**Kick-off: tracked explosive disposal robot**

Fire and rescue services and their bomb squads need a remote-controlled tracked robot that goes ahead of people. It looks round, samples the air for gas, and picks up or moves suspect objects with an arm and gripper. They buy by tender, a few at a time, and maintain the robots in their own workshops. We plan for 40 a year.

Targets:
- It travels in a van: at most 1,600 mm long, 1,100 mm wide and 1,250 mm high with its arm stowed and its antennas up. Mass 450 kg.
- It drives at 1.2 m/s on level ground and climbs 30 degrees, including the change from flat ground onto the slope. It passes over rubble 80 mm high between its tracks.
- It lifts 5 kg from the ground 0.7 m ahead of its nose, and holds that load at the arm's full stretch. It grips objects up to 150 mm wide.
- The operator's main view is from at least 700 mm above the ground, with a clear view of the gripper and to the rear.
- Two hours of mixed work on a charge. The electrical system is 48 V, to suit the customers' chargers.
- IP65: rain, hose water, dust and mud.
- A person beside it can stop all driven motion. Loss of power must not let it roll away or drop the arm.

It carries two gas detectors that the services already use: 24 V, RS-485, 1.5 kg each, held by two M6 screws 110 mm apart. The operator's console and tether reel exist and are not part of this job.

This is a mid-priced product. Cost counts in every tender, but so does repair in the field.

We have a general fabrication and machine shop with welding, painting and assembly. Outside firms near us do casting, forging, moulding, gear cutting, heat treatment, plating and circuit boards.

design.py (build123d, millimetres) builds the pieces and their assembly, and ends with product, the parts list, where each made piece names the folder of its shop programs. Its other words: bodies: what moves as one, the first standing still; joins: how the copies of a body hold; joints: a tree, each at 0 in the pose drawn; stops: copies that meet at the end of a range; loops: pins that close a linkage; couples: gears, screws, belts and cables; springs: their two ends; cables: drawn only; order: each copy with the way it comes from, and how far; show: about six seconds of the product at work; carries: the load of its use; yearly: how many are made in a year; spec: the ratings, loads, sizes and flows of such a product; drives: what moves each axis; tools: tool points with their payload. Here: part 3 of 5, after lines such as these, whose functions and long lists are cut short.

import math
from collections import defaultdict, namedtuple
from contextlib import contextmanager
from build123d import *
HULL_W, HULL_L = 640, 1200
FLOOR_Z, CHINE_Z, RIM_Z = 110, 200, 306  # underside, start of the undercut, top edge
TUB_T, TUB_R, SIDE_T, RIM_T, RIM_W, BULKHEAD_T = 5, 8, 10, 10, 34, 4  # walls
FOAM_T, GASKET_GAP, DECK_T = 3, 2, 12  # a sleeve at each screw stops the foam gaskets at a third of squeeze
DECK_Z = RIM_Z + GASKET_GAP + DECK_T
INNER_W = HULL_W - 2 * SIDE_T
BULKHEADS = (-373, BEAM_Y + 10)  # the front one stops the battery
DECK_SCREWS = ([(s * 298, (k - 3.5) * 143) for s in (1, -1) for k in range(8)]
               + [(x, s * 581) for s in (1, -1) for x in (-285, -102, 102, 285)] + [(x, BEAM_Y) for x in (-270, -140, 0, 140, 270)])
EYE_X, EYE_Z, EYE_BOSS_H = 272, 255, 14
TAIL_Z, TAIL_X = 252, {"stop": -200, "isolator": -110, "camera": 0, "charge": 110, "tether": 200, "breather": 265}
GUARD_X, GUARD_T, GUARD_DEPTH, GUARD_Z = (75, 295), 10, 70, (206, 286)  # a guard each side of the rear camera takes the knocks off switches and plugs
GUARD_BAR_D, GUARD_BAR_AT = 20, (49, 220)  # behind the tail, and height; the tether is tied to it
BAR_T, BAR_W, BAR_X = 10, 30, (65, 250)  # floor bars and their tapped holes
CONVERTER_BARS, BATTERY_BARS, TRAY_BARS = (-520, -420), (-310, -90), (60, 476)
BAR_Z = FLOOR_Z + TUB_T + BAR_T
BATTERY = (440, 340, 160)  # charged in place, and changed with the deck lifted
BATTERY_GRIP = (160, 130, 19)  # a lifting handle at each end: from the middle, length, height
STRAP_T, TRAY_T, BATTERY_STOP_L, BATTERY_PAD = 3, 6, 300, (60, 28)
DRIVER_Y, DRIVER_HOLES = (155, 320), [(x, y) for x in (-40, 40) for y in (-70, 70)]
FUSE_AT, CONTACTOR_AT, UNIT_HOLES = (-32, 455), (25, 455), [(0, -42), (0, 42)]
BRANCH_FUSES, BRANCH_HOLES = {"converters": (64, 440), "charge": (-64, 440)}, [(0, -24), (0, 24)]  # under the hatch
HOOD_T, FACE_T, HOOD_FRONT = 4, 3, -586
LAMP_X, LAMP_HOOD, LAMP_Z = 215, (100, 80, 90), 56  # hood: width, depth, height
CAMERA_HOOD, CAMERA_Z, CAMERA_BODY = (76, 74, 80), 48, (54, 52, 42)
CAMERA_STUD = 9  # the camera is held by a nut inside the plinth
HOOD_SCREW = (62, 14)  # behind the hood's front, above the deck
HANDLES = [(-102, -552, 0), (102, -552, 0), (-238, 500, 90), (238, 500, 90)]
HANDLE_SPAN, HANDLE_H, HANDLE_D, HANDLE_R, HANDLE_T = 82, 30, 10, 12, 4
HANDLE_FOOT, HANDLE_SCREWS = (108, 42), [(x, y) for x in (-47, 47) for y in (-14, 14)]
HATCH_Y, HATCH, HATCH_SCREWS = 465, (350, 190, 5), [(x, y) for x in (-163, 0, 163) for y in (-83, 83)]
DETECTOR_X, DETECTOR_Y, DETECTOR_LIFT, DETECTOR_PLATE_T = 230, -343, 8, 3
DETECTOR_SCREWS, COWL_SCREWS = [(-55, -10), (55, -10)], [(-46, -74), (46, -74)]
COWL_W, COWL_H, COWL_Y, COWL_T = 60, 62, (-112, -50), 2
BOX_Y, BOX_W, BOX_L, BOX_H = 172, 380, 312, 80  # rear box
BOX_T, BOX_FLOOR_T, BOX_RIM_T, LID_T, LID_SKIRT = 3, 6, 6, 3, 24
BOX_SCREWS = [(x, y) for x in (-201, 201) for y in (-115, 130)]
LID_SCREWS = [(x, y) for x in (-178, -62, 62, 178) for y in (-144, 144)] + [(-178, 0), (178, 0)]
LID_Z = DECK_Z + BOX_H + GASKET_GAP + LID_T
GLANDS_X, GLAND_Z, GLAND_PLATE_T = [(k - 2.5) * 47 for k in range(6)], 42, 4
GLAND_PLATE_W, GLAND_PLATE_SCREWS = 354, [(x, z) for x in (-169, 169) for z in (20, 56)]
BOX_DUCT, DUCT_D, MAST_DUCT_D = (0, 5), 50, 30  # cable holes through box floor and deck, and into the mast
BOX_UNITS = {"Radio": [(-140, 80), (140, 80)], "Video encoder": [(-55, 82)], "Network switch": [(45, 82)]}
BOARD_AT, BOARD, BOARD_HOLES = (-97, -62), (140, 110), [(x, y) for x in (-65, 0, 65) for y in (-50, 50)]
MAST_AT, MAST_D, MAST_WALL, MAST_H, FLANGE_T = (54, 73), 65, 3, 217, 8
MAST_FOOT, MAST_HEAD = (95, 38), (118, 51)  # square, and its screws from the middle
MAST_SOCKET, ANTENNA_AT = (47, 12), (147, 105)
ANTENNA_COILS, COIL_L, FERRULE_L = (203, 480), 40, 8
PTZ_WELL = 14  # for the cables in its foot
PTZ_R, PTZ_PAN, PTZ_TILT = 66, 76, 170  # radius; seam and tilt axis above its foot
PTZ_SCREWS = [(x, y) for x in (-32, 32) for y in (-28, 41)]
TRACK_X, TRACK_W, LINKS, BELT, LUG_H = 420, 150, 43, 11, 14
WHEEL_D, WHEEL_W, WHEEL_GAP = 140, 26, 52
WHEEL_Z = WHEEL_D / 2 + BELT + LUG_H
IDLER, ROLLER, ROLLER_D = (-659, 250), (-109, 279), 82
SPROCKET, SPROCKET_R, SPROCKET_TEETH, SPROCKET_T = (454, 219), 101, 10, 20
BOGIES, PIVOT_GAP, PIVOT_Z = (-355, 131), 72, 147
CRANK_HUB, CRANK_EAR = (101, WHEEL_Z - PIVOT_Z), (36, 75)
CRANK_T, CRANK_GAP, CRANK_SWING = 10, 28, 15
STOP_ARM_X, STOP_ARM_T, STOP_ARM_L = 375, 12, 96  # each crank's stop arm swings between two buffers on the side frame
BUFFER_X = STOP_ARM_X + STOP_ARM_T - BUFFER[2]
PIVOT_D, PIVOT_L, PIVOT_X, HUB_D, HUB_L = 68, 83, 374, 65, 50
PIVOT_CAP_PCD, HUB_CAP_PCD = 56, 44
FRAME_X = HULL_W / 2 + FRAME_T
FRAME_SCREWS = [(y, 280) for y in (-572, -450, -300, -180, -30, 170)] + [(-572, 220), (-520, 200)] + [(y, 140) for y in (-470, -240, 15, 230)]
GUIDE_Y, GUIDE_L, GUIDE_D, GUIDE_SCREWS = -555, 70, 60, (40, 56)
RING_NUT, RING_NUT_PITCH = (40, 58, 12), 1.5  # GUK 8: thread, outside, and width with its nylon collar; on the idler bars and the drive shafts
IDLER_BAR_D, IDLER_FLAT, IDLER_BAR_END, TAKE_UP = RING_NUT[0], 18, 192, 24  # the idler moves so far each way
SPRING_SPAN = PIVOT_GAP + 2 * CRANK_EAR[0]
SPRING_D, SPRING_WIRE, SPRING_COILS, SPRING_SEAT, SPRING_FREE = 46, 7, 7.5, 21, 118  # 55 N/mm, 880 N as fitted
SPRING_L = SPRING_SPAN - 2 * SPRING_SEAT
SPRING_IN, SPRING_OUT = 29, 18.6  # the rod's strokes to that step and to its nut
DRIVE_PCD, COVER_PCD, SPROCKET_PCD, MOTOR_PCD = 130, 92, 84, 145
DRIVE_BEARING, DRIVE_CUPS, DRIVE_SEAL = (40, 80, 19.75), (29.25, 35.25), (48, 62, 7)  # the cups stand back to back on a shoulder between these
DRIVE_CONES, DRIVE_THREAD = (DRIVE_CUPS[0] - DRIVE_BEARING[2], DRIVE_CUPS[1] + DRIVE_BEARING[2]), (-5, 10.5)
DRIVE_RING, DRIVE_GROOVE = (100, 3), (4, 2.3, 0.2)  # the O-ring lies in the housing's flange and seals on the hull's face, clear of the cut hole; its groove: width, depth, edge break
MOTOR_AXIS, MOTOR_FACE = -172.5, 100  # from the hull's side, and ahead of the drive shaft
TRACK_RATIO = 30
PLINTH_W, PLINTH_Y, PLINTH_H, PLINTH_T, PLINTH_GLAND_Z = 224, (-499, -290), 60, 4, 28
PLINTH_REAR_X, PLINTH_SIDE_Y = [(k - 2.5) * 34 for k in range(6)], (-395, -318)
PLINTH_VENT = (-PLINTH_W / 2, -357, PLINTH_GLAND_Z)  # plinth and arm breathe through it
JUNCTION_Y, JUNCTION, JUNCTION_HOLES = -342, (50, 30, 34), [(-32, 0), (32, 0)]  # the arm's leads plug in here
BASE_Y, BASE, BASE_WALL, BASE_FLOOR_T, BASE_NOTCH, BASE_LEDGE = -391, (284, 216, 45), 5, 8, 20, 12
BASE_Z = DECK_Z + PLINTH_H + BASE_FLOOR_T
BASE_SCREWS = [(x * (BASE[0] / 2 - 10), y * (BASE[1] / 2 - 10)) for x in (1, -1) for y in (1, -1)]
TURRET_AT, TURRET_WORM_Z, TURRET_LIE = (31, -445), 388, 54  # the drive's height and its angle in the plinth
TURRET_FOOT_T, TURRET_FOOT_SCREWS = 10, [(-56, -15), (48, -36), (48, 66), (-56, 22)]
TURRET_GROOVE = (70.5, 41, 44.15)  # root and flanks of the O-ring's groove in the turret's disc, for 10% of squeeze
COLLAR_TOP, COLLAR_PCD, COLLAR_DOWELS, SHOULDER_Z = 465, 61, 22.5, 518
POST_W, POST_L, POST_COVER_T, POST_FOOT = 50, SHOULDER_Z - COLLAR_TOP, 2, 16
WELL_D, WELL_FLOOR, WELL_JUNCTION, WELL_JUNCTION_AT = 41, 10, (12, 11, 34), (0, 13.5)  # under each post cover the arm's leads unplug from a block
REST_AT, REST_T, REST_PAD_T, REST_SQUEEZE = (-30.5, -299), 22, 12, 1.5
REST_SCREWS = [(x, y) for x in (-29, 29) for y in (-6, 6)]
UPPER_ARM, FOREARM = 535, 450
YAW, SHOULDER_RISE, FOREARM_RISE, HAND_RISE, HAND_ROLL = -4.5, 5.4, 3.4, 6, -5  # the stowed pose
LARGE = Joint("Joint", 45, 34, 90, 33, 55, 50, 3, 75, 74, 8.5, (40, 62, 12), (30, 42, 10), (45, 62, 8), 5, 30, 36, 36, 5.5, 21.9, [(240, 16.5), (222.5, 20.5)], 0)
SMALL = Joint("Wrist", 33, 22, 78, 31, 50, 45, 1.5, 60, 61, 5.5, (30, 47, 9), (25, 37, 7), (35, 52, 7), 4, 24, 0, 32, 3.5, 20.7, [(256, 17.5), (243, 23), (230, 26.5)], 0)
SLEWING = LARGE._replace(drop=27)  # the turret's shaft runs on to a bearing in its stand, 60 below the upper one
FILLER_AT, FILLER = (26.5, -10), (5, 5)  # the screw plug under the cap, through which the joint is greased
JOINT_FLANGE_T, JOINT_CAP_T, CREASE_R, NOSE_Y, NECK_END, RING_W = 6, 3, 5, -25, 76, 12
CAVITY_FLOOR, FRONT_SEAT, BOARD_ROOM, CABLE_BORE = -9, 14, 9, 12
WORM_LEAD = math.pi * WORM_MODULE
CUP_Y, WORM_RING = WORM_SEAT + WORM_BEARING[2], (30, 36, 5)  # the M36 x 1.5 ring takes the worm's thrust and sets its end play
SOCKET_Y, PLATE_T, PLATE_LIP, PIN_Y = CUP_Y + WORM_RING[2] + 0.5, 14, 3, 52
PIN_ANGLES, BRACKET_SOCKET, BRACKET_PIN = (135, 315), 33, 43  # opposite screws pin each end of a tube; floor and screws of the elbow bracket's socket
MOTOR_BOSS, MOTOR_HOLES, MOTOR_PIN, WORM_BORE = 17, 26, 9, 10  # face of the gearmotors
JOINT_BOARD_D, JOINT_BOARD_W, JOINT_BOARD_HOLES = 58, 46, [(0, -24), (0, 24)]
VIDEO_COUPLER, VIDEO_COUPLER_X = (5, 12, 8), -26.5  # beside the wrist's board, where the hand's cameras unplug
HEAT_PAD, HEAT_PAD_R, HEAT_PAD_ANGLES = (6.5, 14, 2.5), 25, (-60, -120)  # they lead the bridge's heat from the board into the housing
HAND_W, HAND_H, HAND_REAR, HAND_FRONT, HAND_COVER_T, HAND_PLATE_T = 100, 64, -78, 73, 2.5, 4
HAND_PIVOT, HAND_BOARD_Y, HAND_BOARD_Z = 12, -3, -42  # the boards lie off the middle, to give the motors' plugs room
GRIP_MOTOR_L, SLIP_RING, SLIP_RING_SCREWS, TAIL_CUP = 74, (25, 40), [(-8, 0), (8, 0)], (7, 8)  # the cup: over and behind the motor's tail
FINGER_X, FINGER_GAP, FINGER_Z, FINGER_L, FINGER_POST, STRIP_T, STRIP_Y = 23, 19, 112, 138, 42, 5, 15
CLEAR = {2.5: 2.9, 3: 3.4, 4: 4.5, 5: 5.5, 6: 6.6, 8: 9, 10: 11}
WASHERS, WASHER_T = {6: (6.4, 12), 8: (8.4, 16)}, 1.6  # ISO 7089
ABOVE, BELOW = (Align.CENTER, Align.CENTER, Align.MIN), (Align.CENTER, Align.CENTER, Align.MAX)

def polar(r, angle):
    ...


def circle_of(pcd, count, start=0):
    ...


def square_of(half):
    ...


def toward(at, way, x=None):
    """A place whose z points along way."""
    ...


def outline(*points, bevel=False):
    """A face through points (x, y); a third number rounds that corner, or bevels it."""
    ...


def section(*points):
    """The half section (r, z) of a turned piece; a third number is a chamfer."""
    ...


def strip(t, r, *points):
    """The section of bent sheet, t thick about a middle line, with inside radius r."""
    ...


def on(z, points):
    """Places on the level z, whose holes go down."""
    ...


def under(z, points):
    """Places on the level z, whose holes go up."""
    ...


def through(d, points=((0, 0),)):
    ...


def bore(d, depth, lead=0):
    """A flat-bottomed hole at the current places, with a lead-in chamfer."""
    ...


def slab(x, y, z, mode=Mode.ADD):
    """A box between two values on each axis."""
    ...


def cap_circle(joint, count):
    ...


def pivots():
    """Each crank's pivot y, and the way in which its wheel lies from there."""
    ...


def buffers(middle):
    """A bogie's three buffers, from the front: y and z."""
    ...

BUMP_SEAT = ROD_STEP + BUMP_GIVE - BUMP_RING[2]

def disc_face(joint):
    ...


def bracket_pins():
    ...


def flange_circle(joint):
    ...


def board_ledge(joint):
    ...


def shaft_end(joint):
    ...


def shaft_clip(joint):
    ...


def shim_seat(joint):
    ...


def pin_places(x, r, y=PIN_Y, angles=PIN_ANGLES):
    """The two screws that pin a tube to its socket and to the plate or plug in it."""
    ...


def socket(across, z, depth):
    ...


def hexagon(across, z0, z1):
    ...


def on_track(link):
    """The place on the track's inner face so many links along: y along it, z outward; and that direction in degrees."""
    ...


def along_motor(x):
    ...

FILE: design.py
def make_gearbox_case():  # z from the hull's side, x forward
    with BuildPart() as case:
        revolve(section((0, -112), (57, -112), (57, -SIDE_T), (39.98, -SIDE_T), (39.98, -5, 0.5), (0, -5)), Axis.Z)
        with BuildSketch(Plane.XY.offset(-SIDE_T)):
            RectangleRounded(120, 120, 10)
        extrude(amount=-22)
        with Locations((0, 0, MOTOR_AXIS)):
            Box(125, 125, 125)
        with Locations(along_motor(MOTOR_FACE)):
            Cylinder(55, 40, align=BELOW)
            Box(130, 130, 20, align=BELOW)
            bore(40.4, 15)
        with Locations(along_motor(MOTOR_FACE - 14)):
            bore(44.4, MOTOR_FACE + 6.1)
        with on(0, [(0, 0)]):
            bore(46.4, 150)
        with on(-20, [(0, 0)]):
            bore(50.4, 130.1)
        with on(-SIDE_T, circle_of(DRIVE_PCD, 4, 45)):
            bore(10, 20)
        with Locations(*[along_motor(MOTOR_FACE) * Pos(x, y) for x, y in circle_of(MOTOR_PCD, 4, 45)]):
            bore(8, 18)
    return case.part

def make_gearbox_output():
    with BuildPart() as sleeve:
        revolve(section((0, -150), (25, -150), (25, -20.1), (23, -20.1), (23, -6), (15, -6, 0.5), (15, -64), (0, -64)), Axis.Z)
        slab((0, 18.3), (-4, 4), (-64, 0), Mode.SUBTRACT)
    return sleeve.part


def make_gearbox_input():  # z from the motor's face
    with BuildPart() as sleeve:
        revolve(section((0, -MOTOR_FACE - 20), (22, -MOTOR_FACE - 20), (22, -14.1), (20, -14.1), (20, -4), (11, -4, 0.5), (11, -52), (0, -52)), Axis.Z)
        slab((0, 13.8), (-3, 3), (-52, 0), Mode.SUBTRACT)
    return sleeve.part


def make_track_motor():
    with BuildPart() as motor:
        revolve(section((11.2, 0), (60, 0), (60, 190, 2), (55, 190), (55, 240, 2), (35, 240), (35, 262, 3), (0, 262), (0, 235), (11.2, 235), (11.2, 166), (36, 166), (36, 34), (11.2, 34)), Axis.Z)
        with BuildSketch():
            RectangleRounded(130, 130, 10)
            Circle(30, mode=Mode.SUBTRACT)
        extrude(amount=12)
        through(CLEAR[8], circle_of(MOTOR_PCD, 4, 45))
    return motor.part


def make_track_rotor():
    with BuildPart() as rotor:
        revolve(section((0, -50), (11, -50, 1), (11, 35), (35.4, 35), (35.4, 165), (11, 165), (11, 234), (0, 234)), Axis.Z)
        slab((0, 13.5), (-3, 3), (-46, -8))  # its key
    return rotor.part


def make_gearmotor(d, length, brake=0, boss=MOTOR_BOSS, pcd=MOTOR_HOLES, start=0, shaft=WORM_BORE):
    """The face lies on z = 0 and the shaft points to +z."""
    r, gear, end = d / 2, 0.45 * length, -length - brake
    with BuildPart() as motor:
        revolve(section((0, end), (r - 2, end, 1), (r - 2, -length + 8), (r - 0.3, -length + 8), (r - 0.3, -gear), (r, -gear), (r, 0, 0.4), (boss / 2, 0), (boss / 2, 2), (shaft / 2 + 0.1, 2), (shaft / 2 + 0.1, -8), (0, -8)), Axis.Z)
        with on(0, circle_of(pcd, 4, start)):
            bore(3, 8)
    return motor.part


def make_gearmotor_shaft(d=WORM_BORE, length=21, pin=4):
    with BuildPart() as shaft:
        revolve(section((0, -7.9), (d / 2 - 0.01, -7.9), (d / 2 - 0.01, length, 0.4), (0, length)), Axis.Z)
        with Locations(toward((0, 0, MOTOR_PIN), (1, 0, 0))):
            Hole(pin / 2)
    return shaft.part


def make_slip_ring():
    d, length = SLIP_RING
    with BuildPart() as case:
        revolve(section((0, 0), (d / 2, 0, 0.5), (d / 2, length, 1), (3.2, length), (3.2, length - 3), (7.2, length - 3), (7.2, 10), (0, 10)), Axis.Z)
        with under(0, SLIP_RING_SCREWS):
            bore(3, 8)
    return case.part


def make_slip_ring_rotor():
    length = SLIP_RING[1]
    with BuildPart() as rotor:
        revolve(section((0, 10.1), (7, 10.1), (7, length - 3.1), (3, length - 3.1), (3, length + 7, 0.5), (0, length + 7)), Axis.Z)
        for s in (1, -1):
            slab((-3, 3), (s * 1.65, s * 3), (length + 3.5, length + 7), Mode.SUBTRACT)
    return rotor.part


def make_heat_pad():
    with BuildPart() as pad:
        Box(*HEAT_PAD, align=ABOVE)
    return pad.part


def make_well_junction():  # its sockets face -y
    with BuildPart() as block:
        Box(*WELL_JUNCTION, align=ABOVE)
        with under(0, [(0, 0)]):
            bore(3, 8)
    return block.part


def make_video_coupler():
    with BuildPart() as block:
        Box(*VIDEO_COUPLER, align=ABOVE)
    return block.part


def make_battery():
    with BuildPart() as pack:
        Box(*BATTERY, align=ABOVE)
        fillet(pack.edges().filter_by(Axis.Y).group_by(Axis.Z)[-1], 5)
        with Locations(*[toward((x, BATTERY[1] / 2, 96), (0, 1, 0)) for x in (-40, 40)]):
            Cylinder(9, 12, align=ABOVE)
        x, length, height = BATTERY_GRIP
        with on(BATTERY[2], circle_of(2 * x, 2)):
            Box(80, length - 10, 22, align=BELOW, mode=Mode.SUBTRACT)
            add(Solid.extrude(Plane.YZ.offset(-10) * strip(8, 6, (-length / 2, 0), (-length / 2, height - 4), (length / 2, height - 4), (length / 2, 0)), (20, 0, 0)))
    return pack.part


def make_unit(size, foot, holes, screw, fins=0):
    """A boxed electrical unit on a mounting flange."""
    with BuildPart() as unit:
        Box(*foot, 3, align=ABOVE)
        Box(*size, align=ABOVE)
        if fins:
            with Locations((0, 0, size[2])):
                with GridLocations(size[0] / (fins + 1), 1, fins, 1):
                    Box(size[0] / (fins + 1) / 2, size[1] - 44, 16, mode=Mode.SUBTRACT)
        through(CLEAR[screw], holes)
    return unit.part


def make_lamp():
    x, (y, z) = LAMP_HOOD[0] / 2 - HOOD_T, HOOD_SCREW
    with BuildPart() as lamp:
        with BuildSketch(Plane.XZ.offset(-4)):
            with Locations((0, LAMP_Z)):
                RectangleRounded(82, 48, 16)
        extrude(amount=-52)
        slab((-x, x), (y - 7, y + 7), (z - 7, z + 7))  # its foot, tapped at both ends
        slab((-10, 10), (y - 14, y + 7), (z, z + 34))
        with Locations(*[toward((s * x, y, z), (s, 0, 0)) for s in (1, -1)]):
            bore(5, 11)
    return lamp.part


def make_lamp_lens():
    with BuildPart() as lens:
        with BuildSketch(Plane.XZ.offset(-4)):
            with Locations((0, LAMP_Z)):
                RectangleRounded(72, 38, 18)
        extrude(amount=3)
        with Locations(*[toward((x, 1, LAMP_Z), (0, -1, 0)) for x in (-17, 17)]):  # over its two reflectors
            bore(28, 2, 1.5)
            with Locations((0, 0, -2)):
                Cone(5, 3, 1.5, align=ABOVE)
    return lens.part


def make_driving_camera():
    with BuildPart() as camera:
        with BuildSketch(Plane.XZ.offset(-3)):
            with Locations((0, CAMERA_Z)):
                RectangleRounded(CAMERA_BODY[0], CAMERA_BODY[2], 7)
        extrude(amount=-CAMERA_BODY[1])
        with BuildSketch(Plane.XZ.offset(-3)):  # its bezel
            with Locations((0, CAMERA_Z)):
                RectangleRounded(CAMERA_BODY[0], CAMERA_BODY[2], 7)
                RectangleRounded(CAMERA_BODY[0] - 9, CAMERA_BODY[2] - 9, 3, mode=Mode.SUBTRACT)
        extrude(amount=2.5)
        with Locations(toward((0, 3, CAMERA_Z), (0, -1, 0))):
            Cylinder(7, 2.5, align=ABOVE)
            bore(9, 1)
        with Locations(toward((0, PLINTH_Y[0] - HOOD_FRONT, CAMERA_Z), (0, 1, 0))):  # stem and stud
            Cylinder(9, PLINTH_Y[0] - HOOD_FRONT - CAMERA_BODY[1], align=BELOW)
            Cylinder(6, CAMERA_STUD, align=ABOVE)
    return camera.part


def make_window(d, t):
    with BuildPart() as glass:
        revolve(section((0, 0), (d / 2, 0), (d / 2, t, t / 3), (0, t)), Axis.Z)
    return glass.part


def make_bullet_camera():
    with BuildPart() as camera:
        revolve(section((0, -20), (8, -20, 0.6), (8, 0), (9.5, 0), (9.5, 1.5, 0.5), (4.5, 1.5), (3, -0.5), (0, -0.5)), Axis.Z)
    return camera.part


def make_detector():
    with BuildPart() as body:
        revolve(section((0, 0), (42, 0), (42, 58), (46, 60), (49, 66), (49, 101, 5), (33, 101, 1.5), (33, 93), (0, 93)), Axis.Z)
        with Locations((0, 0, 70)):
            with PolarLocations(50, 10):
                Box(7, 14, 32, align=ABOVE, mode=Mode.SUBTRACT)
        with Locations((0, 0, 97)):  # the notches for its cover's spanner
            with PolarLocations(45, 5):
                Box(16, 20, 5, align=ABOVE, mode=Mode.SUBTRACT)
        with Locations((0, -4, 34)):  # a rating field on each side
            Box(86, 22, 16, align=ABOVE)
        with BuildSketch():
            with Locations((0, DETECTOR_SCREWS[0][1])):
                SlotCenterToCenter(2 * DETECTOR_SCREWS[1][0], 18)
        extrude(amount=8)
        with Locations((0, 30, 27)):
            Cylinder(16, 100, rotation=(0, 90, 0))
        with Locations((0, -36, 27)):
            Cylinder(19, 30, rotation=(90, 0, 0))
        through(CLEAR[6], DETECTOR_SCREWS)
    return body.part


def make_detector_sensor():
    with BuildPart() as sensor:
        revolve(section((0, 0), (15, 0), (15, 10), (20, 10), (20, 54, 3), (0, 54)), Axis.Z)
    return sensor.part


def make_detector_entry():
    with BuildPart() as entry:
        add(hexagon(24, 0, 8))
        Cylinder(10, 13, align=ABOVE)
        with on(13, [(0, 0)]):
            bore(6.5, 6)
    return entry.part


def make_detector_plug():
    with BuildPart() as plug:
        Cylinder(13, 3, align=ABOVE)
        add(hexagon(22, 3, 12))
    return plug.part


def make_mast_socket():
    with BuildPart() as plug:
        revolve(section((0, -7), (6, -7, 0.7), (6, 0), (8, 0), (8, 6), (6.5, 6), (6.5, 22, 1.5), (0, 22)), Axis.Z)
    return plug.part


def make_antenna_base():
    with BuildPart() as base:
        revolve(section((0, -14), (8, -14, 1), (8, 0), (14, 0), (14, 28, 1.5), (0, 28)), Axis.Z)
    return base.part


def make_antenna_whip():
    with BuildPart() as whip:
        revolve(section((0, 28), (12, 28), (12, 54), (8, 54), (8, 82), (7, 82), (6, 110), (3, 160), (1.75, 165), (1.75, 704), (3, 704), (3, 714, 1.5), (0, 714)), Axis.Z)
        for z in ANTENNA_COILS:  # a ferrule at each end of a coil
            for face, end in ((z, z - FERRULE_L), (z + COIL_L, z + COIL_L + FERRULE_L)):
                revolve(section((0, face), (5, face), (5, end, 2.5), (0, end)), Axis.Z)
    return whip.part


def make_mast_camera_foot():
    with BuildPart() as foot:
        with BuildSketch():
            for turn in (45, -45):
                SlotCenterToCenter(2 * math.hypot(MAST_HEAD[1], MAST_HEAD[1]), 16, rotation=turn)
        extrude(amount=5)
        Cylinder(PTZ_R - 6, 17, align=ABOVE)
        with PolarLocations(PTZ_R - 8, 8, 22.5):  # the bosses of the screws that hold its base
            Cylinder(7, 17, align=ABOVE)
        with under(0, [(0, 0)]):
            bore(2 * PTZ_R - 21, PTZ_WELL)
        through(CLEAR[6], square_of(MAST_HEAD[1]))
    return foot.part


def make_mast_camera_base():
    with BuildPart() as base:
        revolve(section((0, 17), (PTZ_R, 17, 1), (PTZ_R, 62), (PTZ_R - 1, 63), (PTZ_R - 1, 66), (PTZ_R, 67), (PTZ_R, PTZ_PAN, 1), (20, PTZ_PAN), (20, PTZ_PAN + 12), (0, PTZ_PAN + 12)), Axis.Z)
        with BuildSketch(Plane.XY.offset(35)):  # the sunk field of its rating plate
            Circle(PTZ_R + 1)
            Circle(PTZ_R - 1, mode=Mode.SUBTRACT)
            Rectangle(42, 2 * PTZ_R, align=(Align.CENTER, Align.MAX), mode=Mode.INTERSECT)
        extrude(amount=24, mode=Mode.SUBTRACT)
    return base.part


def make_mast_camera_yoke():
    r = PTZ_R - 1
    with BuildPart() as yoke:
        revolve(Plane.XZ * outline((20.1, PTZ_PAN + 0.3), (PTZ_R, PTZ_PAN + 0.3), (PTZ_R, PTZ_PAN + 12), (r - 1, PTZ_PAN + 18), (r - 1, PTZ_TILT + r - 1, r - 1), (0, PTZ_TILT + r - 1), (0, PTZ_PAN + 12.1), (20.1, PTZ_PAN + 12.1)), Axis.Z)
        with Locations((0, 0, PTZ_TILT - 2)):  # the seam of its cheeks
            Torus(r - 1, 0.8, mode=Mode.SUBTRACT)
        with Locations((0, 0, PTZ_TILT)):
            Cylinder(PTZ_R + 1, 93, rotation=(0, 90, 0), mode=Mode.SUBTRACT)
            Cylinder(8.05, 110, rotation=(0, 90, 0), mode=Mode.SUBTRACT)
        extrude(Plane.YZ * outline((0, PTZ_TILT), (-90, PTZ_TILT), (-90, PTZ_PAN + 14), (-28, PTZ_PAN + 18), (-20, PTZ_TILT - PTZ_R + 4)), 40, both=True, mode=Mode.SUBTRACT)
    return yoke.part


def make_mast_camera_head():  # z forward from the tilt axis
    with BuildPart() as head:
        Sphere(PTZ_R)
        Box(92, 200, 200, mode=Mode.INTERSECT)
        slab((-50, 50), (-70, 70), (56, 70), Mode.SUBTRACT)
        extrude(outline((-37, -35, 4), (0, -50, 50), (37, -35, 4), (37, 45, 6), (0, 61, 55), (-37, 45, 6)), 60)
        extrude(outline((-37, -38), (-20, -50, 30), (20, -50, 30), (37, -38), (37, -32), (18, -43, 30), (-18, -43, 30), (-37, -32)), 64)
        Cylinder(8, 109, rotation=(0, 90, 0))
    return head.part


def make_mast_camera_stud():  # the head of a screw in its face plate
    with BuildPart() as head:
        add(make_window(6, 1.5))
        socket(2.5, 1.5, 1)
    return head.part


def make_panel_part(head, height, deep, flange=30):
    """A switch or socket for a 22 mm hole."""
    with BuildPart() as part:
        revolve(section((0, -deep), (9.5, -deep), (9.5, -14), (11, -14), (11, 0), (flange / 2, 0), (flange / 2, 9, 1), (9, 9), (9, 14), (head / 2, 14, 1), (head / 2, height, 4), (0, height)), Axis.Z)
    return part.part


# ================================================================ where each copy lies, on which body, in the order of assembly
# Every screw and threaded ring is set in medium thread locker, which also seals the threads that pass a wall. Machined faces that close a room
# (drive housings and covers, gland plate, base box, joint flanges, output discs, caps, sockets, post covers, hand plate and cover) are bedded on flange sealant, which is not drawn
# Welds are MAG fillets, on the aluminium deck MIG, all round hoods, mast and pivot tubes; their beads are not drawn
PLACES, BODIES, JOINS, STEPS, SCREWS = defaultdict(list), {"hull": []}, [], [[]], set()
JOINTS, COUPLES, LOOPS, STOPS, SPRINGS, DRIVES = [], [], [], [], [], []
X, Y, Z, FLIP = (1, 0, 0), (0, 1, 0), (0, 0, 1), Rot(180, 0, 0)
DOWN, BACK = (0, 0, -1), (0, -1, 0)


def point(at, p=(0, 0, 0)):
    return [round(v, 4) for v in (at * Pos(*p)).position]


def axis(at, way=Z):
    return [round(v, 6) for v in (at * Pos(*way)).position - at.position]


def name(piece, at, body):
    PLACES[piece].append(at)
    copy = f"{piece}-{len(PLACES[piece])}"
    BODIES.setdefault(body, []).append(copy)
    return copy


def step(copies, way, travel=100, **how):
    STEPS[-1].append({"put": copies, **({"from": way, "travel": travel} if STEPS[-1] and way and "path" not in how else {}), **how})


def put(piece, at, body="hull", way=Z, join=(), **how):
    """One copy, which comes from its own way; join: the kind of join, and the copies that it is joined to."""
    copy = name(piece, at, body)
    step([copy], way and axis(at, way), **how)
    JOINS.extend([copy, other, join[0]] for other in join[1:])
    return copy


def put_all(piece, at, points, body="hull", z=0, travel=30):
    copies = [name(piece, at * Pos(x, y, z), body) for x, y in points]
    step(copies, axis(at), travel)
    return copies


def screw(kind, d, length, at, points=((0, 0),), body="hull", z=0):
    SCREWS.add((kind, d, length))
    return put_all(f"{kind} M{d}x{length}", at, points, body, z, length + 3)


def gasket(piece, at, d, points):
    """Foam at its free thickness, and the sleeves on which the screws clamp."""
    put(piece, at)
    put_all(f"Gasket sleeve M{d}", at, points)


def unit(at, way, *parts, **how):
    """The parts of a bought unit, (piece, body) or (piece, body, place), in one step."""
    copies = [name(part[0], at * part[2] if len(part) > 2 else at, part[1]) for part in parts]
    step(copies, axis(at, way), **how)
    return copies


def bearing(size, at, outer, inner, way=Z, housing=None, shaft=None, **how):
    rings = unit(at, way, (f"Bearing {size} outer ring", outer), (f"Bearing {size} inner ring", inner), **how)
    JOINS.extend([ring, seat, "press"] for ring, seat in zip(rings, (housing, shaft)) if seat)
    return rings


@contextmanager
def group(title, way, **how):
    """What is put inside is built aside, and then comes from way."""
    STEPS.append([])
    yield
    steps = STEPS.pop()
    STEPS[-1].append({"group": title, "steps": steps})
    step([f"@{title}"], any("put" in earlier for earlier in STEPS[-1]) and way, **how)


def hinge(title, base, moves, at, way=Z, **more):
    JOINTS.append({"name": title, "type": "hinge", "on": base, "moves": moves, "at": point(at), "axis": axis(at, way), **more})


def side(s, x, y, z):
    """On the left (1) or right (-1): z outward, x forward."""
    return toward((s * x, y, z), (s, 0, 0), BACK)


def plate_at(s, x0, x1):
    """A plate between x0 and x1 on that side, drawn as y and z."""
    return toward((min(s * x0, s * x1), 0, 0), X, Y)


SIDES = ((1, "left"), (-1, "right"))
DECK = Pos(0, 0, DECK_Z)


def weld_hull():
    tub = put("Tub", Location())
    for y in CONVERTER_BARS + BATTERY_BARS + TRAY_BARS:
        put("Floor bar", Pos(0, y, BAR_Z - BAR_T), join=("weld", tub))
    put("Battery stop", Pos(0, (sum(BATTERY_BARS) + BATTERY[1] + BAR_T) / 2 + 1, FLOOR_Z + TUB_T), join=("weld", tub))
    walls = [put("Bulkhead", toward((0, y + BULKHEAD_T / 2, FLOOR_Z + TUB_T), BACK, X), way=Y, join=("weld", tub)) for y in BULKHEADS]
    sides = [put("Hull side", plate_at(s, INNER_W / 2, HULL_W / 2), way=(0, 0, s), join=("weld", tub, *walls)) for s, _ in SIDES]
    put("Hull rim", Pos(0, 0, RIM_Z - RIM_T), join=("weld", tub, *sides))
    for s, _ in SIDES:
        put("Eye boss", toward((s * EYE_X, -HULL_L / 2, EYE_Z), BACK, X), join=("weld", tub))
        fins = [put("Guard fin", plate_at(s, x, x + GUARD_T) * Pos(HULL_L / 2, 0), way=X, join=("weld", tub)) for x in (GUARD_X[0], GUARD_X[1] - GUARD_T)]
        put("Guard bar", side(s, GUARD_X[0], HULL_L / 2 + GUARD_BAR_AT[0], GUARD_BAR_AT[1]), join=("weld", *fins), travel=260)
    for s, _ in SIDES:
        put("Towing eye", toward((s * EYE_X, -HULL_L / 2 - EYE_BOSS_H, EYE_Z), BACK, X))


def track_drive(s, hand):
    at, body, rotor = side(s, HULL_W / 2, *SPROCKET), f"{hand} sprocket", f"{hand} rotor"
    motor = at * along_motor(MOTOR_FACE)
    seat = next(angle for place, angle in map(on_track, range(LINKS)) if place.position.Y > SPROCKET[0] + 50)
    turned = toward(at.position, (s, 0, 0), (0, *polar(1, seat)))
    with group(f"{hand} gearmotor", None, path=[[-s * 48, 0, 0], [0, 0, 300]]):
        _, output, pinion = unit(Location(), Z, ("Track gearbox case", "hull", at), ("Track gearbox output", body, turned), ("Track gearbox input", rotor, motor))
        case, shaft = unit(motor, Z, ("Track motor", "hull"), ("Track motor rotor", rotor))
        screw("Screw", 8, 25, motor, circle_of(MOTOR_PCD, 4, 45), z=12)
    with group(f"{hand} drive shaft", axis(at)):
        put("Drive housing", at)
        put("Drive O-ring", at * Pos(0, 0, DRIVE_GROOVE[1] / 2), way=DOWN)  # a film of grease keeps it in its groove until the flange seats
        with group(f"{hand} shaft and bearings", axis(at)):
            spindle = put("Drive shaft", turned, body)
            bearing("30208", at * Pos(0, 0, DRIVE_CUPS[1]), "hull", body, DOWN, shaft=spindle)
        bearing("30208", at * Pos(0, 0, DRIVE_CUPS[0]) * FLIP, "hull", body)
        put("Shaft nut", turned * Pos(0, 0, DRIVE_CONES[0] - RING_NUT[2]), body, DOWN)
        put("Key 8x7x40", turned * toward((11, 0, -34), X, Z), body)
        with group(f"{hand} drive cover", axis(at)):
            cover = put("Drive cover", at)
            put("Drive seal", at * Pos(0, 0, 64) * FLIP, way=DOWN, join=("press", cover))
        screw("Countersunk", 5, 16, at, circle_of(COVER_PCD, 4), z=64)
    screw("Screw", 10, 40, at, circle_of(DRIVE_PCD, 4, 45), z=12)
    put("Key 10x8x36", turned * toward((12.5, 0, 89), X, Z), body)
    flange = TRACK_X - HULL_W / 2 - SPROCKET_T / 2
    with group(f"{hand} sprocket and hub", axis(at)):
        put("Sprocket hub", turned, body)
        sprocket = put("Sprocket", turned * Pos(0, 0, flange), body)
        screw("Screw", 8, 25, turned * FLIP, circle_of(SPROCKET_PCD, 5), body, 10 - flange)
    put("Hub washer", at * Pos(0, 0, 111), body)
    screw("Screw", 10, 25, at, body=body, z=116)
    put("Pivot cap", turned * Pos(0, 0, 128), body)
    screw("Countersunk", 4, 12, turned, circle_of(PIVOT_CAP_PCD, 4, 45), body, 133)
    hinge(f"{hand} track", "hull", body, Pos(at.position), X)
    hinge(rotor, "hull", rotor, motor)
    COUPLES.append({"follows": rotor, "drive": f"{hand} track", "ratio": s * TRACK_RATIO, "between": [pinion, output], "unit": True})
    DRIVES.append({"joint": f"{hand} track", "by": [case, shaft], "rated": 170, "peak": 300, "speed": 720, "brake": True})
    return sprocket


def wheel_pair(at, carrier, body):
    """A live axle with two discs, in a hub tube."""
    with group(f"{body} axle", axis(at)):
        axle = put("Wheel axle", at, body)
        bearing("6205", at * Pos(0, 0, HUB_L / 2 - 15), carrier, body, shaft=axle)
    bearing("6205", at * FLIP * Pos(0, 0, HUB_L / 2 - 15), carrier, body, shaft=axle)
    discs = []
    for end in (at, at * FLIP):
        discs.append(put("Wheel disc", end * Pos(0, 0, WHEEL_GAP / 2), body, join=("press", axle)))
        put("Hub cap", end * Pos(0, 0, WHEEL_GAP / 2 + WHEEL_W - 4), body)
        screw("Countersunk", 4, 12, end, circle_of(HUB_CAP_PCD, 4, 45), body, WHEEL_GAP / 2 + WHEEL_W)
    hinge(body, carrier, body, Pos(at.position), X)
    return discs


def bogie(s, title, middle, cushions):
    out, inward, cranks, discs = [s, 0, 0], 1 if middle < 0 else -1, [], []
    with group(title, out):
        for way, end in ((-inward, "outer"), (inward, "inner")):
            y, body = middle + way * PIVOT_GAP / 2, f"{title} {end} crank"
            pivot, plan = side(s, PIVOT_X, y, PIVOT_Z), toward((s * TRACK_X, y, PIVOT_Z), (way, 0, 0), (0, way, 0))
            hub = side(s, TRACK_X, y + way * CRANK_HUB[0], WHEEL_Z)
            with group(body, [0, way, 0]):
                tube = put("Pivot tube", pivot, body)
                plates = [put("Crank plate", plan * Pos(0, 0, z), body, X, ("weld", tube)) for z in (CRANK_GAP / 2, -CRANK_GAP / 2 - CRANK_T)]
                put("Hub tube", hub, body, (-way, 0, 0), ("weld", *plates))
                STEPS[-1][-1]["from"] = axis(plan, (*polar(1, -40), 0))
                lever = put("Stop arm", plan * Pos(0, 0, s * way * (STOP_ARM_X + STOP_ARM_T / 2 - TRACK_X) - STOP_ARM_T / 2) * Rot(0, 0, -CRANK_SWING), body, Y, ("weld", tube))
                STOPS.extend({"joint": body, "at": at, "between": [lever, cushions[k]]} for at, k in ((CRANK_SWING, 1), (-CRANK_SWING, 1 + way)))
                put("Pivot bush", pivot * FLIP, body, join=("press", tube))
                put("Pivot bush", pivot * Pos(0, 0, PIVOT_L - 8), body, join=("press", tube))
                hinge(body, "hull", body, plan, range=[-CRANK_SWING, CRANK_SWING])
                discs += wheel_pair(hub, body, f"{title} {end} wheel")
            cranks.append((body, pivot, plan * Pos(*CRANK_EAR)))
        (first, _, eye), (second, _, trunnion_at) = cranks
        along, rod, slider = toward(eye.position, (0, inward, 0), X), f"{title} rod", f"{title} trunnion"
        with group(f"{title} spring", [0, 0, 1]):
            guide = put("Spring rod", along, rod)
            put("Bump ring", along * Pos(0, 0, BUMP_SEAT), rod, join=("glue", guide), travel=160)
            coil = put("Spring", along * Pos(0, 0, SPRING_SEAT), rod)
            block = put("Spring trunnion", along * Pos(0, 0, SPRING_SPAN) * FLIP, slider, DOWN)
            nut = put("Lock nut M12", along * Pos(0, 0, SPRING_SPAN + 11 + SPRING_OUT), rod)
        for body, _, ear in cranks:
            for face in (ear, ear * FLIP):
                put("Pivot screw", face * Pos(0, 0, CRANK_GAP / 2 + CRANK_T), body)
    for body, pivot, _ in cranks:
        put("Circlip 30", pivot * Pos(0, 0, PIVOT_L - 5.75))
        put("Pivot cap", pivot * Pos(0, 0, PIVOT_L), body)
        screw("Countersunk", 4, 12, pivot, circle_of(PIVOT_CAP_PCD, 4, 45), body, PIVOT_L + 5)
    hinge(rod, first, rod, eye)
    JOINTS.append({"name": slider, "type": "slide", "on": rod, "moves": slider, "at": point(trunnion_at), "axis": axis(along), "range": [-SPRING_IN, SPRING_OUT]})
    LOOPS.append({"between": [slider, second], "at": point(trunnion_at), "axis": list(X)})
    STOPS.extend([{"joint": slider, "at": -SPRING_IN, "between": [block, guide]}, {"joint": slider, "at": SPRING_OUT, "between": [block, nut]}])
    SPRINGS.append({"copy": coil, "from": [rod, point(along, (0, 0, SPRING_SEAT))], "to": [slider, point(along, (0, 0, SPRING_SEAT + SPRING_L))]})
    return discs


def running_gear(s, hand, sprocket):
    out, guide_at = [s, 0, 0], toward((s * TRACK_X, GUIDE_Y, IDLER[1]), (s, 0, 0), (0, 0, -s))
    with group(f"{hand} side frame", out):
        frame = put("Side frame", plate_at(s, HULL_W / 2, FRAME_X))
        for y, _ in pivots():
            put("Pivot pin", side(s, FRAME_X, y, PIVOT_Z), join=("weld", frame))
        put("Roller pin", side(s, FRAME_X, *ROLLER), join=("weld", frame))
        put("Idler guide", guide_at, join=("weld", frame))
        for middle in BOGIES:
            for spot in buffers(middle):
                put("Buffer post", side(s, FRAME_X, *spot), join=("weld", frame))
    cushions = {middle: [put("Crank buffer", side(s, BUFFER_X, *spot), travel=30) for spot in buffers(middle)] for middle in BOGIES}
    for y, z in FRAME_SCREWS:
        screw("Screw", 10, 22, side(s, FRAME_X, y, z))
    discs = [disc for middle, end in zip(BOGIES, ("front", "rear")) for disc in bogie(s, f"{hand} {end}", middle, cushions[middle])]
    at, body, end = side(s, TRACK_X, *ROLLER), f"{hand} roller", WHEEL_GAP / 2 + WHEEL_W
    with group(body, out):
        roller = put("Return roller", at, body)
        bearing("6003", at * Pos(0, 0, -end), body, "hull", DOWN, roller)
        bearing("6003", at * Pos(0, 0, end - 20), body, "hull", Z, roller)
    put("Circlip 17", at * Pos(0, 0, end - 10))
    put("Hub cap", at * Pos(0, 0, end - 4), body)
    screw("Countersunk", 4, 12, at, circle_of(HUB_CAP_PCD, 4, 45), body, end)
    hinge(body, "hull", body, Pos(at.position), X)
    at, bar_at = side(s, TRACK_X, *IDLER), toward((s * TRACK_X, *IDLER), Y, (s, 0, 0))
    with group(f"{hand} idler", list(BACK)):
        bar = put("Idler bar", bar_at)
        put("Hub tube", at, way=X, join=("weld", bar))
        put("Tension nut", bar_at * Pos(0, 0, GUIDE_Y - IDLER[0] - RING_NUT[2]))
        idler = wheel_pair(at, "hull", f"{hand} idler")
    put_all("Set screw M10x16", guide_at, [(0, y) for y in GUIDE_SCREWS], z=IDLER_FLAT + 16)
    track = put("Track", Pos(s * TRACK_X, 0, 0), way=None, in_place="wound")
    for wheel in (idler[0], roller, *discs[::2]):
        carried = next(body for body, copies in BODIES.items() if wheel in copies)
        COUPLES.append({"follows": carried, "drive": f"{hand} track", "between": [wheel, sprocket], "belt": track})


def fit_hull():
    bars = Pos(0, 0, BAR_Z)
    for s, piece in ((1, "Converter 24 V"), (-1, "Converter 12 V")):
        put(piece, bars * Pos(s * sum(BAR_X) / 2, sum(CONVERTER_BARS) / 2), path=[[-s * 10, 0, 0], [0, 0, 250]])
        screw("Screw", 6, 10, bars, [(s * x, y) for x in BAR_X for y in CONVERTER_BARS], z=3)
    put("Battery", bars * Pos(0, sum(BATTERY_BARS) / 2))
    for y in BATTERY_BARS:
        with group(f"strap at {y}", list(Z)):
            strap = put("Battery strap", bars * Pos(0, y))
            for s, _ in SIDES:
                put("Battery pad", bars * Pos(s * (BATTERY[0] - BATTERY_PAD[0] - 14) / 2, y, BATTERY[2] + GASKET_GAP) * FLIP, join=("glue", strap), travel=20)
        screw("Screw", 6, 10, bars, [(-BAR_X[1], y), (BAR_X[1], y)], z=STRAP_T)
    with group("tray", list(Z)):
        put("Tray", bars)
        for piece, (x, y), holes in [*[("Track driver", (0, y), DRIVER_HOLES) for y in DRIVER_Y], ("Main fuse", FUSE_AT, UNIT_HOLES), ("Contactor", CONTACTOR_AT, UNIT_HOLES),
                                     *[("Branch fuse", spot, BRANCH_HOLES) for spot in BRANCH_FUSES.values()]]:
            put(piece, bars * Pos(x, y, TRAY_T))
            screw("Screw", 4, 8, bars * Pos(x, y, TRAY_T + 3), holes)
    screw("Screw", 6, 14, bars, [(s * BAR_X[0], y) for y in TRAY_BARS for s in (1, -1)], z=TRAY_T)
    for piece, fitting in (("Stop button", "stop"), ("Isolator", "isolator"), ("Charge socket", "charge"), ("Tether socket", "tether")):
        at = toward((TAIL_X[fitting], HULL_L / 2, TAIL_Z), Y, X)
        put(piece, at)
        put("Panel nut M22", at * FLIP * Pos(0, 0, TUB_T), travel=42)
    for piece, fitting in (("Bullet camera", "camera"), ("Breather", "breather")):
        put(piece, toward((TAIL_X[fitting], HULL_L / 2, TAIL_Z), Y, X))


def joint_board(at, body):
    """The board lies parts up over the face at z = 0."""
    put_all("Board spacer", at, JOINT_BOARD_HOLES, body)
    put("Joint board", at * Pos(0, 0, 2), body)
    screw("Screw", 2.5, 8, at, JOINT_BOARD_HOLES, body, 3.6)

def worm_joint(title, joint, at, turn, housed, output, motor):
    """A worm drive as it is built on the bench; its output stands at turn against the housing.
    Its leads go through the ducts before the motor goes in: their crimped contacts are threaded one by one, and then clicked into their plugs."""
    kind, rotor, out = joint.name, f"{title} worm", at * Rot(0, 0, turn)
    line = at * toward((joint.offset, 0, 0), Y, X)
    spun, face = line * Rot(0, 0, 180 - turn * joint.teeth), SOCKET_Y + PLATE_T
    front, rear, clip = ("6906", "6805", "Circlip 25") if joint is SMALL else ("6908", "3806", "Spiral ring 30")
    housing = seat = put(f"{kind} housing", at, housed)
    bearing("30202", line * Pos(0, 0, -CUP_Y), housed, rotor, travel=120)
    if joint is SLEWING:
        put("Turret seal", at * Pos(0, 0, shim_seat(LARGE)), housed, join=("press", housing))
    else:
        put(f"{kind} shim", at * Pos(0, 0, shim_seat(joint)), housed)
        bearing(rear, at * Pos(0, 0, shaft_clip(joint)), housed, output)
    with group(f"{title} output", axis(at)):
        flange = put(f"{kind} flange", at, housed)
        put(f"{kind} seal", at * Pos(0, 0, joint.half + JOINT_FLANGE_T) * FLIP, housed, DOWN, ("press", flange))
        main = bearing(front, at * Pos(0, 0, FRONT_SEAT), housed, output, DOWN, flange)
        spindle = put("Turret shaft" if joint is SLEWING else f"{kind} shaft", out, output, join=("press", main[1]))
        if not joint.spline:
            put("Key 8x7x20", out * toward((joint.rear[0] / 2 - 4, 0, 2), X, Z), output)
        wheel = put(f"{kind} wheel", out, output, DOWN)
        if joint.spline:
            put("Wheel spacer", out, output, DOWN)
    screw("Countersunk", 3, 12, at, flange_circle(joint), housed, joint.half + JOINT_FLANGE_T)
    with group(f"{title} worm shaft", None, path=[axis(line, (0, 0, z)) for z in (7 * WORM_LEAD, 75)], lead=WORM_LEAD, at=point(line)):
        worm = put("Worm", spun, rotor)
        bearing("30202", line * FLIP * Pos(0, 0, -CUP_Y), housed, rotor, DOWN, shaft=worm)
    with group(f"{title} worm ring", axis(line)):
        ring = put("Worm ring", line * Pos(0, 0, CUP_Y), housed)
        put("Slim seal", line * Pos(0, 0, CUP_Y + WORM_RING[2]) * FLIP, housed, DOWN, ("press", ring))
    put_all("Grease plug", at * Pos(*FILLER_AT, board_ledge(SMALL if joint is SMALL else LARGE)) * FLIP, [(0, 0)], housed, travel=15)
    with group(f"{title} motor", axis(line)):
        case, shaft = unit(Pos(), Z, (f"{motor} gearmotor", housed, line * Pos(0, 0, face) * FLIP), (f"{motor} gearmotor shaft", rotor, spun * Pos(0, 0, face) * FLIP))
        put("Spring pin 4x16", spun * toward((-8, 0, face - MOTOR_PIN), X), rotor, join=("press", shaft))
        put(f"{kind} motor plate", line * Pos(0, 0, SOCKET_Y), housed, DOWN)
        screw("Countersunk", 3, 20, line * Pos(0, 0, SOCKET_Y) * FLIP, circle_of(MOTOR_HOLES, 4), housed)
    if joint is SLEWING:
        put("Turret spacer", out, output, DOWN)
        with group("turret stand", axis(at, DOWN)):
            seat = put("Turret stand", at, housed)
            put("Turret shim", at * Pos(0, 0, shim_seat(joint)), housed)
            bearing("6006", at * Pos(0, 0, shaft_clip(joint)), housed, output)
    else:
        for x, y in circle_of(joint.pcd, 2):
            put(f"Dowel {joint.bolt + 1}x{4 * joint.bolt}", out * Pos(x, y, disc_face(joint) - 10), output, join=("press", spindle))
    put(clip, out * FLIP * Pos(0, 0, -shaft_clip(joint)), output)
    put("Ring magnet", out * Pos(0, 0, shaft_end(joint)), output, DOWN, ("glue", spindle))
    ledge = at * FLIP * Pos(0, 0, -board_ledge(joint))
    for angle in HEAT_PAD_ANGLES:
        put("Heat pad", ledge * Rot(0, 0, angle) * Pos(HEAT_PAD_R, 0), housed, join=("glue", seat), travel=20)
    joint_board(ledge, housed)
    if joint is SMALL:
        put("Video coupler", ledge * Pos(VIDEO_COUPLER_X, 0), housed, join=("glue", seat), travel=20)
    hinge(rotor, housed, rotor, line)
    COUPLES.append({"follows": rotor, "drive": title, "ratio": joint.teeth * (1 if title == "shoulder" else -1), "between": [worm, wheel]})
    return housing, [case, shaft]


def pin_tube(joint, at, body):
    for place in pin_places(joint.offset, joint.neck / 2):
        screw("Sealing screw", 4, 12, at * place, body=body)


def clamp(joint, at, body, neck):
    """A clamp ring on the neck that ends at this place, with its ear toward -x."""
    ring = put(f"{joint.name} clamp", at * Pos(0, 0, -RING_W), body, join=("clamp", neck))
    return ring, at * toward((-joint.neck / 2 - 10, 10, -RING_W / 2), Y)


def neck_end(joint, at):
    return at * toward((joint.offset, NECK_END, 0), Y, X)


TURRET_DRIVE = Pos(*TURRET_AT, TURRET_WORM_Z) * Rot(0, 0, TURRET_LIE)
TURRET = Pos(*TURRET_AT) * Rot(0, 0, YAW)
POST = TURRET * toward((-POST_W / 2, 0, SHOULDER_Z), X, DOWN)
SHOULDER = POST * Pos(0, 0, -disc_face(LARGE)) * Rot(0, 0, SHOULDER_RISE)
ELBOW = SHOULDER * Pos(0, UPPER_ARM) * FLIP
ELBOW_TURN, WRIST_TURN = 90 + SHOULDER_RISE + FOREARM_RISE, FOREARM_RISE - HAND_RISE - 90
BRACKET = ELBOW * Rot(0, 0, ELBOW_TURN) * Pos(0, 0, disc_face(LARGE))
WRIST = BRACKET * toward((FOREARM, SMALL.offset, POST_W / 2), DOWN, BACK)
HAND = WRIST * Rot(0, 0, WRIST_TURN) * toward((0, 0, disc_face(SMALL) + HAND_W / 2), X, Z) * Pos(0, 0, -HAND_PIVOT)
PALM = HAND * Rot(0, 0, HAND_ROLL)
REAR_BOX = DECK * Pos(0, BOX_Y)
LID = Pos(0, BOX_Y, LID_Z)
PTZ = LID * Pos(*MAST_AT, 2 * FLANGE_T + MAST_H)


def close_deck():
    gasket("Deck gasket", Pos(0, 0, RIM_Z), 6, DECK_SCREWS)
    with group("deck", list(Z)):
        deck = put("Deck", DECK * Pos(0, 0, -DECK_T))
        wall = put("Plinth wall", DECK, join=("weld", deck))
        back = put("Plinth back", DECK * toward((0, PLINTH_Y[1], 0), BACK, X), way=Y, join=("weld", deck, wall))
        put("Base floor", Pos(0, BASE_Y, BASE_Z - BASE_FLOOR_T), join=("weld", wall, back))
        for kind, x in (("Lamp", -LAMP_X), ("Lamp", LAMP_X), ("Camera", 0)):
            cover = put(f"{kind} hood", DECK * Pos(x, HOOD_FRONT), join=("weld", deck))
            put("Lamp grille" if kind == "Lamp" else "Camera face", DECK * toward((x, HOOD_FRONT, 0), BACK, X), join=("weld", cover))
    screw("Screw", 6, 25, DECK, DECK_SCREWS)
    unit(DECK * Pos(0, HOOD_FRONT), BACK, ("Driving camera", "hull"), *[("Driving camera lamp", "hull", toward((x, 3, CAMERA_Z + z), BACK)) for x in (-15, 15) for z in (-8, 8)], travel=130)
    put("Panel nut M12", DECK * toward((0, PLINTH_Y[0] + PLINTH_T, CAMERA_Z), Y, X), travel=20)
    put("Breather", DECK * toward(PLINTH_VENT, (-1, 0, 0)))
    put("Arm junction", DECK * Pos(0, JUNCTION_Y))
    screw("Screw", 4, 12, DECK * Pos(0, JUNCTION_Y, 3), JUNCTION_HOLES)
    foot = DECK * Pos(*TURRET_AT)
    with group("turret drive", list(Z), travel=130):  # its board is plugged and the leads are drawn up its shaft on the bench; below, they plug into the junction in the open plinth
        _, motor = worm_joint("turret", SLEWING, TURRET_DRIVE, YAW - TURRET_LIE, "hull", "turret", "Turret")
        put("Motor sleeve", TURRET_DRIVE * Pos(LARGE.offset, 0), way=Y)
        pin_tube(LARGE, TURRET_DRIVE, "hull")
        put("Turret foot", foot, way=DOWN)
        screw("Screw", 4, 35, foot * Rot(0, 0, TURRET_LIE) * FLIP, cap_circle(LARGE, 8), z=3 - TURRET_FOOT_T)
    screw("Screw", 8, 20, foot, TURRET_FOOT_SCREWS, z=TURRET_FOOT_T)
    hinge("turret", "hull", "turret", TURRET_DRIVE, range=[-150 - YAW, 150 - YAW], after={"shoulder": 90, "elbow": 90})  # the arm leaves its rest first
    DRIVES.append({"joint": "turret", "by": motor, "rated": 85, "peak": 130, "speed": 15})


PLINTH_GLANDS = [DECK * toward((x, PLINTH_Y[1], PLINTH_GLAND_Z), Y) for x in PLINTH_REAR_X] + [DECK * side(s, PLINTH_W / 2, y, PLINTH_GLAND_Z) for s, _ in SIDES for y in PLINTH_SIDE_Y]
BOX_GLANDS = [REAR_BOX * toward((x, BOX_T - BOX_L / 2, GLAND_Z), BACK) for x in GLANDS_X]


def fit_deck():
    for at in PLINTH_GLANDS:
        put("Cable gland", at)
    for x in (-LAMP_X, LAMP_X):
        at = DECK * Pos(x, HOOD_FRONT)
        unit(at, Y, ("Lamp", "hull"), ("Lamp lens", "hull"))
        for s, _ in SIDES:
            screw("Button screw", 5, 12, at * side(s, LAMP_HOOD[0] / 2, *HOOD_SCREW))
    for k, (x, y, turn) in enumerate(HANDLES):
        at = DECK * Pos(x, y) * Rot(0, 0, turn)
        with group(f"handle {k + 1}", list(Z)):
            put("Handle bow", at, join=("weld", put("Handle foot", at)))
        screw("Screw", 5, 12, at, HANDLE_SCREWS, z=HANDLE_T)
    hatch = DECK * Pos(0, HATCH_Y, GASKET_GAP)
    gasket("Hatch gasket", DECK * Pos(0, HATCH_Y), 5, HATCH_SCREWS)
    put("Hatch", hatch)
    screw("Countersunk", 5, 16, hatch, HATCH_SCREWS, z=HATCH[2])
    for s, _ in SIDES:
        at = DECK * Pos(s * DETECTOR_X, DETECTOR_Y)
        top = at * Pos(0, 0, DETECTOR_LIFT + DETECTOR_PLATE_T)
        put_all("Plate spacer", at, DETECTOR_SCREWS + COWL_SCREWS)
        put("Detector plate", at * Pos(0, 0, DETECTOR_LIFT))
        unit(top, Z, ("Gas detector", "hull"), ("Gas detector window", "hull", Pos(0, 0, 93)), ("Gas detector sensor", "hull", toward((0, -51, 27), BACK)),
             ("Gas detector entry", "hull", side(-s, 50, 30, 27)), ("Gas detector plug", "hull", side(s, 50, 30, 27)))
        put_all("Washer M6", top, DETECTOR_SCREWS, z=8)
        screw("Screw", 6, 30, top, DETECTOR_SCREWS, z=8 + WASHER_T)
        put("Detector cowl", top)
        screw("Screw", 6, 25, top, COWL_SCREWS, z=COWL_T)


def rear_box():
    inside, face = REAR_BOX * Pos(0, 0, BOX_FLOOR_T), REAR_BOX * toward((0, BOX_T - BOX_L / 2, 0), BACK, X)
    with group("rear box", list(Z)):
        floor = put("Box floor", REAR_BOX)
        wall = put("Box wall", inside, join=("weld", floor))
        front = put("Box front", face, join=("weld", floor, wall))
        put("Box rim", REAR_BOX * Pos(0, 0, BOX_H - BOX_RIM_T), join=("weld", wall, front))
        put("Gland plate", face * Pos(0, 0, -GLAND_PLATE_T), way=None, turn={"at": point(face, (GLAND_PLATE_W / 2, 0, 0)), "axis": list(DOWN), "angle": 30}, path=[[-20, 30, 0], [0, 0, 100]])
        screw("Sealing screw", 3, 10, face, GLAND_PLATE_SCREWS, z=BOX_T)
        for at in BOX_GLANDS:
            put("Cable gland", at)
        for piece, places in BOX_UNITS.items():
            for x, y in places:
                put(piece, inside * Pos(x, y))
                screw("Screw", 4, 8, inside * Pos(x, y, 3), UNIT_HOLES)
        board = inside * Pos(*BOARD_AT)
        put_all("Board pillar", board, BOARD_HOLES)
        put("Vehicle board", board * Pos(0, 0, 7))
        screw("Screw", 3, 12, board, BOARD_HOLES, z=8.6)
    screw("Screw", 6, 16, inside, BOX_SCREWS)
    put("Duct bush", inside * Pos(*BOX_DUCT), join=("press", floor))
    gasket("Lid gasket", REAR_BOX * Pos(0, 0, BOX_H), 5, LID_SCREWS)
    foot = LID * Pos(*MAST_AT)
    with group("lid", list(Z)):
        lid = put("Box lid", LID)
        pad = put("Mast pad", foot * Pos(0, 0, -LID_T - FLANGE_T), way=DOWN, join=("weld", lid))
        with group("mast", list(Z)):
            tube = put("Mast tube", foot * Pos(0, 0, FLANGE_T), join=("weld", put("Mast foot", foot)))
            put("Mast head", PTZ * Pos(0, 0, -FLANGE_T), join=("weld", tube))
        screw("Screw", 6, 20, foot, square_of(MAST_FOOT[1]), z=FLANGE_T)
        put("Mast bush", foot * FLIP * Pos(0, 0, LID_T + FLANGE_T), join=("press", pad))
        for s, _ in SIDES:
            at = LID * Pos(s * ANTENNA_AT[0], ANTENNA_AT[1])
            unit(at, Z, ("Antenna base", "hull"), ("Antenna whip", "hull"), ("Antenna sleeve", "hull", Pos(0, 0, 54)), *[("Antenna coil", "hull", Pos(0, 0, z)) for z in ANTENNA_COILS])
            put("Antenna nut", at * FLIP * Pos(0, 0, LID_T))
    screw("Screw", 5, 12, LID, LID_SCREWS)
    put("Mast socket", PTZ * Pos(*MAST_SOCKET, -FLANGE_T) * FLIP, travel=30)
    head = toward((0, 0, PTZ_TILT), BACK, X)
    _, base, yoke, ball, *_ = unit(PTZ, Z, ("Mast camera foot", "hull"), ("Mast camera base", "hull"), ("Mast camera yoke", "camera yoke"), ("Mast camera head", "camera head", head),
                                   ("Zoom window", "camera head", head * Pos(0, 29, 60)), ("Thermal window", "camera head", head * Pos(0, -21, 60)),
                                   *[("Mast camera lamp", "camera head", head * Pos(x, -1, 60)) for x in (-22, 22)], ("Light sensor", "camera head", head * Pos(0, 0.5, 60)),
                                   *[("Mast camera stud", "camera head", head * Pos(x, y, 60)) for x, y in PTZ_SCREWS])
    screw("Screw", 6, 20, PTZ, square_of(MAST_HEAD[1]), z=5)
    hinge("pan", "hull", "camera yoke", PTZ)
    hinge("tilt", "camera yoke", "camera head", PTZ * head, (-1, 0, 0), range=[-15, 90])
    DRIVES.extend([{"joint": "pan", "by": [base, yoke], "rated": 1.5, "peak": 3, "speed": 40}, {"joint": "tilt", "by": [yoke, ball], "rated": 1.5, "peak": 3, "speed": 30}])


def well_junction(at, body):
    put("Well junction", at * Pos(*WELL_JUNCTION_AT, WELL_FLOOR), body)
    screw("Countersunk", 3, 16, at * Pos(*WELL_JUNCTION_AT) * FLIP, body=body)


def arm():
    """Each link comes from the bench with its own leads in it. Those that stand out of a shaft pass into the open well of the next link, and are plugged there."""
    base = Pos(0, BASE_Y, BASE_Z)
    put("Turret O-ring", TURRET_DRIVE * Pos(0, 0, sum(TURRET_GROOVE[1:]) / 2), "turret")
    put("Base box", base)
    put_all("Washer M8", base, BASE_SCREWS, z=BASE_LEDGE, travel=40)
    screw("Screw", 8, 22, base, BASE_SCREWS, z=BASE_LEDGE + WASHER_T)
    rest = Pos(*REST_AT, BASE_Z + BASE[2])
    cradle = put("Arm rest", rest * toward((0, REST_T / 2, 0), BACK, X), way=Y)
    screw("Screw", 4, 12, rest, REST_SCREWS, z=5)
    put("Rest pad", rest * toward((0, REST_PAD_T / 2, 0), BACK, X), way=Y, join=("glue", cradle))
    collar = TURRET * Pos(0, 0, TURRET_WORM_Z + disc_face(LARGE))
    with group("post", list(Z)):
        seat = put("Turret collar", collar, "turret")
        for x, y in circle_of(COLLAR_PCD, 2, COLLAR_DOWELS):
            put("Dowel 5x16", collar * FLIP * Pos(x, -y, -9), "turret", join=("press", seat))
        put("Shoulder post", POST, "turret", (-1, 0, 0))
        well_junction(POST, "turret")
        screw("Screw", 6, 30, collar * FLIP, square_of(POST_FOOT), "turret", -9)
    screw("Screw", 5, 25, TURRET, circle_of(COLLAR_PCD, 4), "turret", COLLAR_TOP - 11)
    with group("upper arm", axis(SHOULDER, DOWN)):
        near, shoulder = worm_joint("shoulder", LARGE, SHOULDER, -SHOULDER_RISE, "upper arm", "turret", "Shoulder")
        _, near_ear = clamp(LARGE, neck_end(LARGE, SHOULDER), "upper arm", near)
        tube = put("Upper tube", SHOULDER * Pos(LARGE.offset, 0), "upper arm", Y, ("clamp", near))
        with group("elbow drive", axis(SHOULDER, Y)):
            far, elbow = worm_joint("elbow", LARGE, ELBOW, ELBOW_TURN, "upper arm", "forearm", "Elbow")
            _, far_ear = clamp(LARGE, neck_end(LARGE, ELBOW), "upper arm", far)
        JOINS.append([tube, far, "clamp"])
        for at, ear in ((SHOULDER, near_ear), (ELBOW, far_ear)):
            pin_tube(LARGE, at, "upper arm")
            screw("Screw", 5, 20, ear, body="upper arm")
    screw("Screw", 5, 20, POST, circle_of(LARGE.pcd, 4, 45), "turret", WELL_FLOOR)
    with group("forearm", axis(BRACKET)):
        near = put("Elbow bracket", BRACKET, "forearm")
        well_junction(BRACKET, "forearm")
        _, near_ear = clamp(SMALL, BRACKET * toward((NECK_END, 0, POST_W / 2), X, BACK), "forearm", near)
        put("Tube plug", BRACKET * toward((BRACKET_SOCKET, 0, POST_W / 2), X, Z), "forearm")
        tube = put("Forearm tube", WRIST * Pos(SMALL.offset, 0), "forearm", BACK, ("clamp", near))
        with group("wrist drive", axis(BRACKET, X)):
            far, wrist = worm_joint("wrist", SMALL, WRIST, WRIST_TURN, "forearm", "hand", "Wrist")
            _, far_ear = clamp(SMALL, neck_end(SMALL, WRIST), "forearm", far)
        JOINS.append([tube, far, "clamp"])
        pin_tube(SMALL, WRIST, "forearm")
        for place in bracket_pins():
            screw("Sealing screw", 4, 12, BRACKET * place, body="forearm")
        for ear in (near_ear, far_ear):
            screw("Screw", 5, 20, ear, body="forearm")
    screw("Screw", 5, 20, BRACKET, circle_of(LARGE.pcd, 4, 45), "forearm", WELL_FLOOR)
    hinge("shoulder", "turret", "upper arm", SHOULDER, range=[0, 180])
    hinge("elbow", "upper arm", "forearm", ELBOW, range=[0, 180])
    hinge("wrist", "forearm", "hand", WRIST, range=[-90, 90])
    # rated: the gearmotor's torque times the wheel's teeth, at 42% through the worm; peak: at the current limit of the joint's board
    DRIVES.extend([{"joint": "shoulder", "by": shoulder, "rated": 170, "peak": 200, "speed": 10, "brake": True},
                   {"joint": "elbow", "by": elbow, "rated": 100, "peak": 140, "speed": 15, "brake": True},
                   {"joint": "wrist", "by": wrist, "rated": 37, "peak": 55, "speed": 20, "brake": True}])


def finger_link(at, body, way, pull=None):
    """Two strips on a post, along x from the pivot at this place; z is the hand's up."""
    with group(body, way):
        put("Finger post", at * Pos(FINGER_POST, 0), body)
        if pull:
            put("Pull link", *pull)
        for piece, face in (("Upper strip", at), ("Lower strip", at * FLIP)):
            put(piece, face * Pos(0, 0, STRIP_Y), body)
            screw("Countersunk", 4, 12, face, [(FINGER_POST, 0)], body, STRIP_Y + STRIP_T)
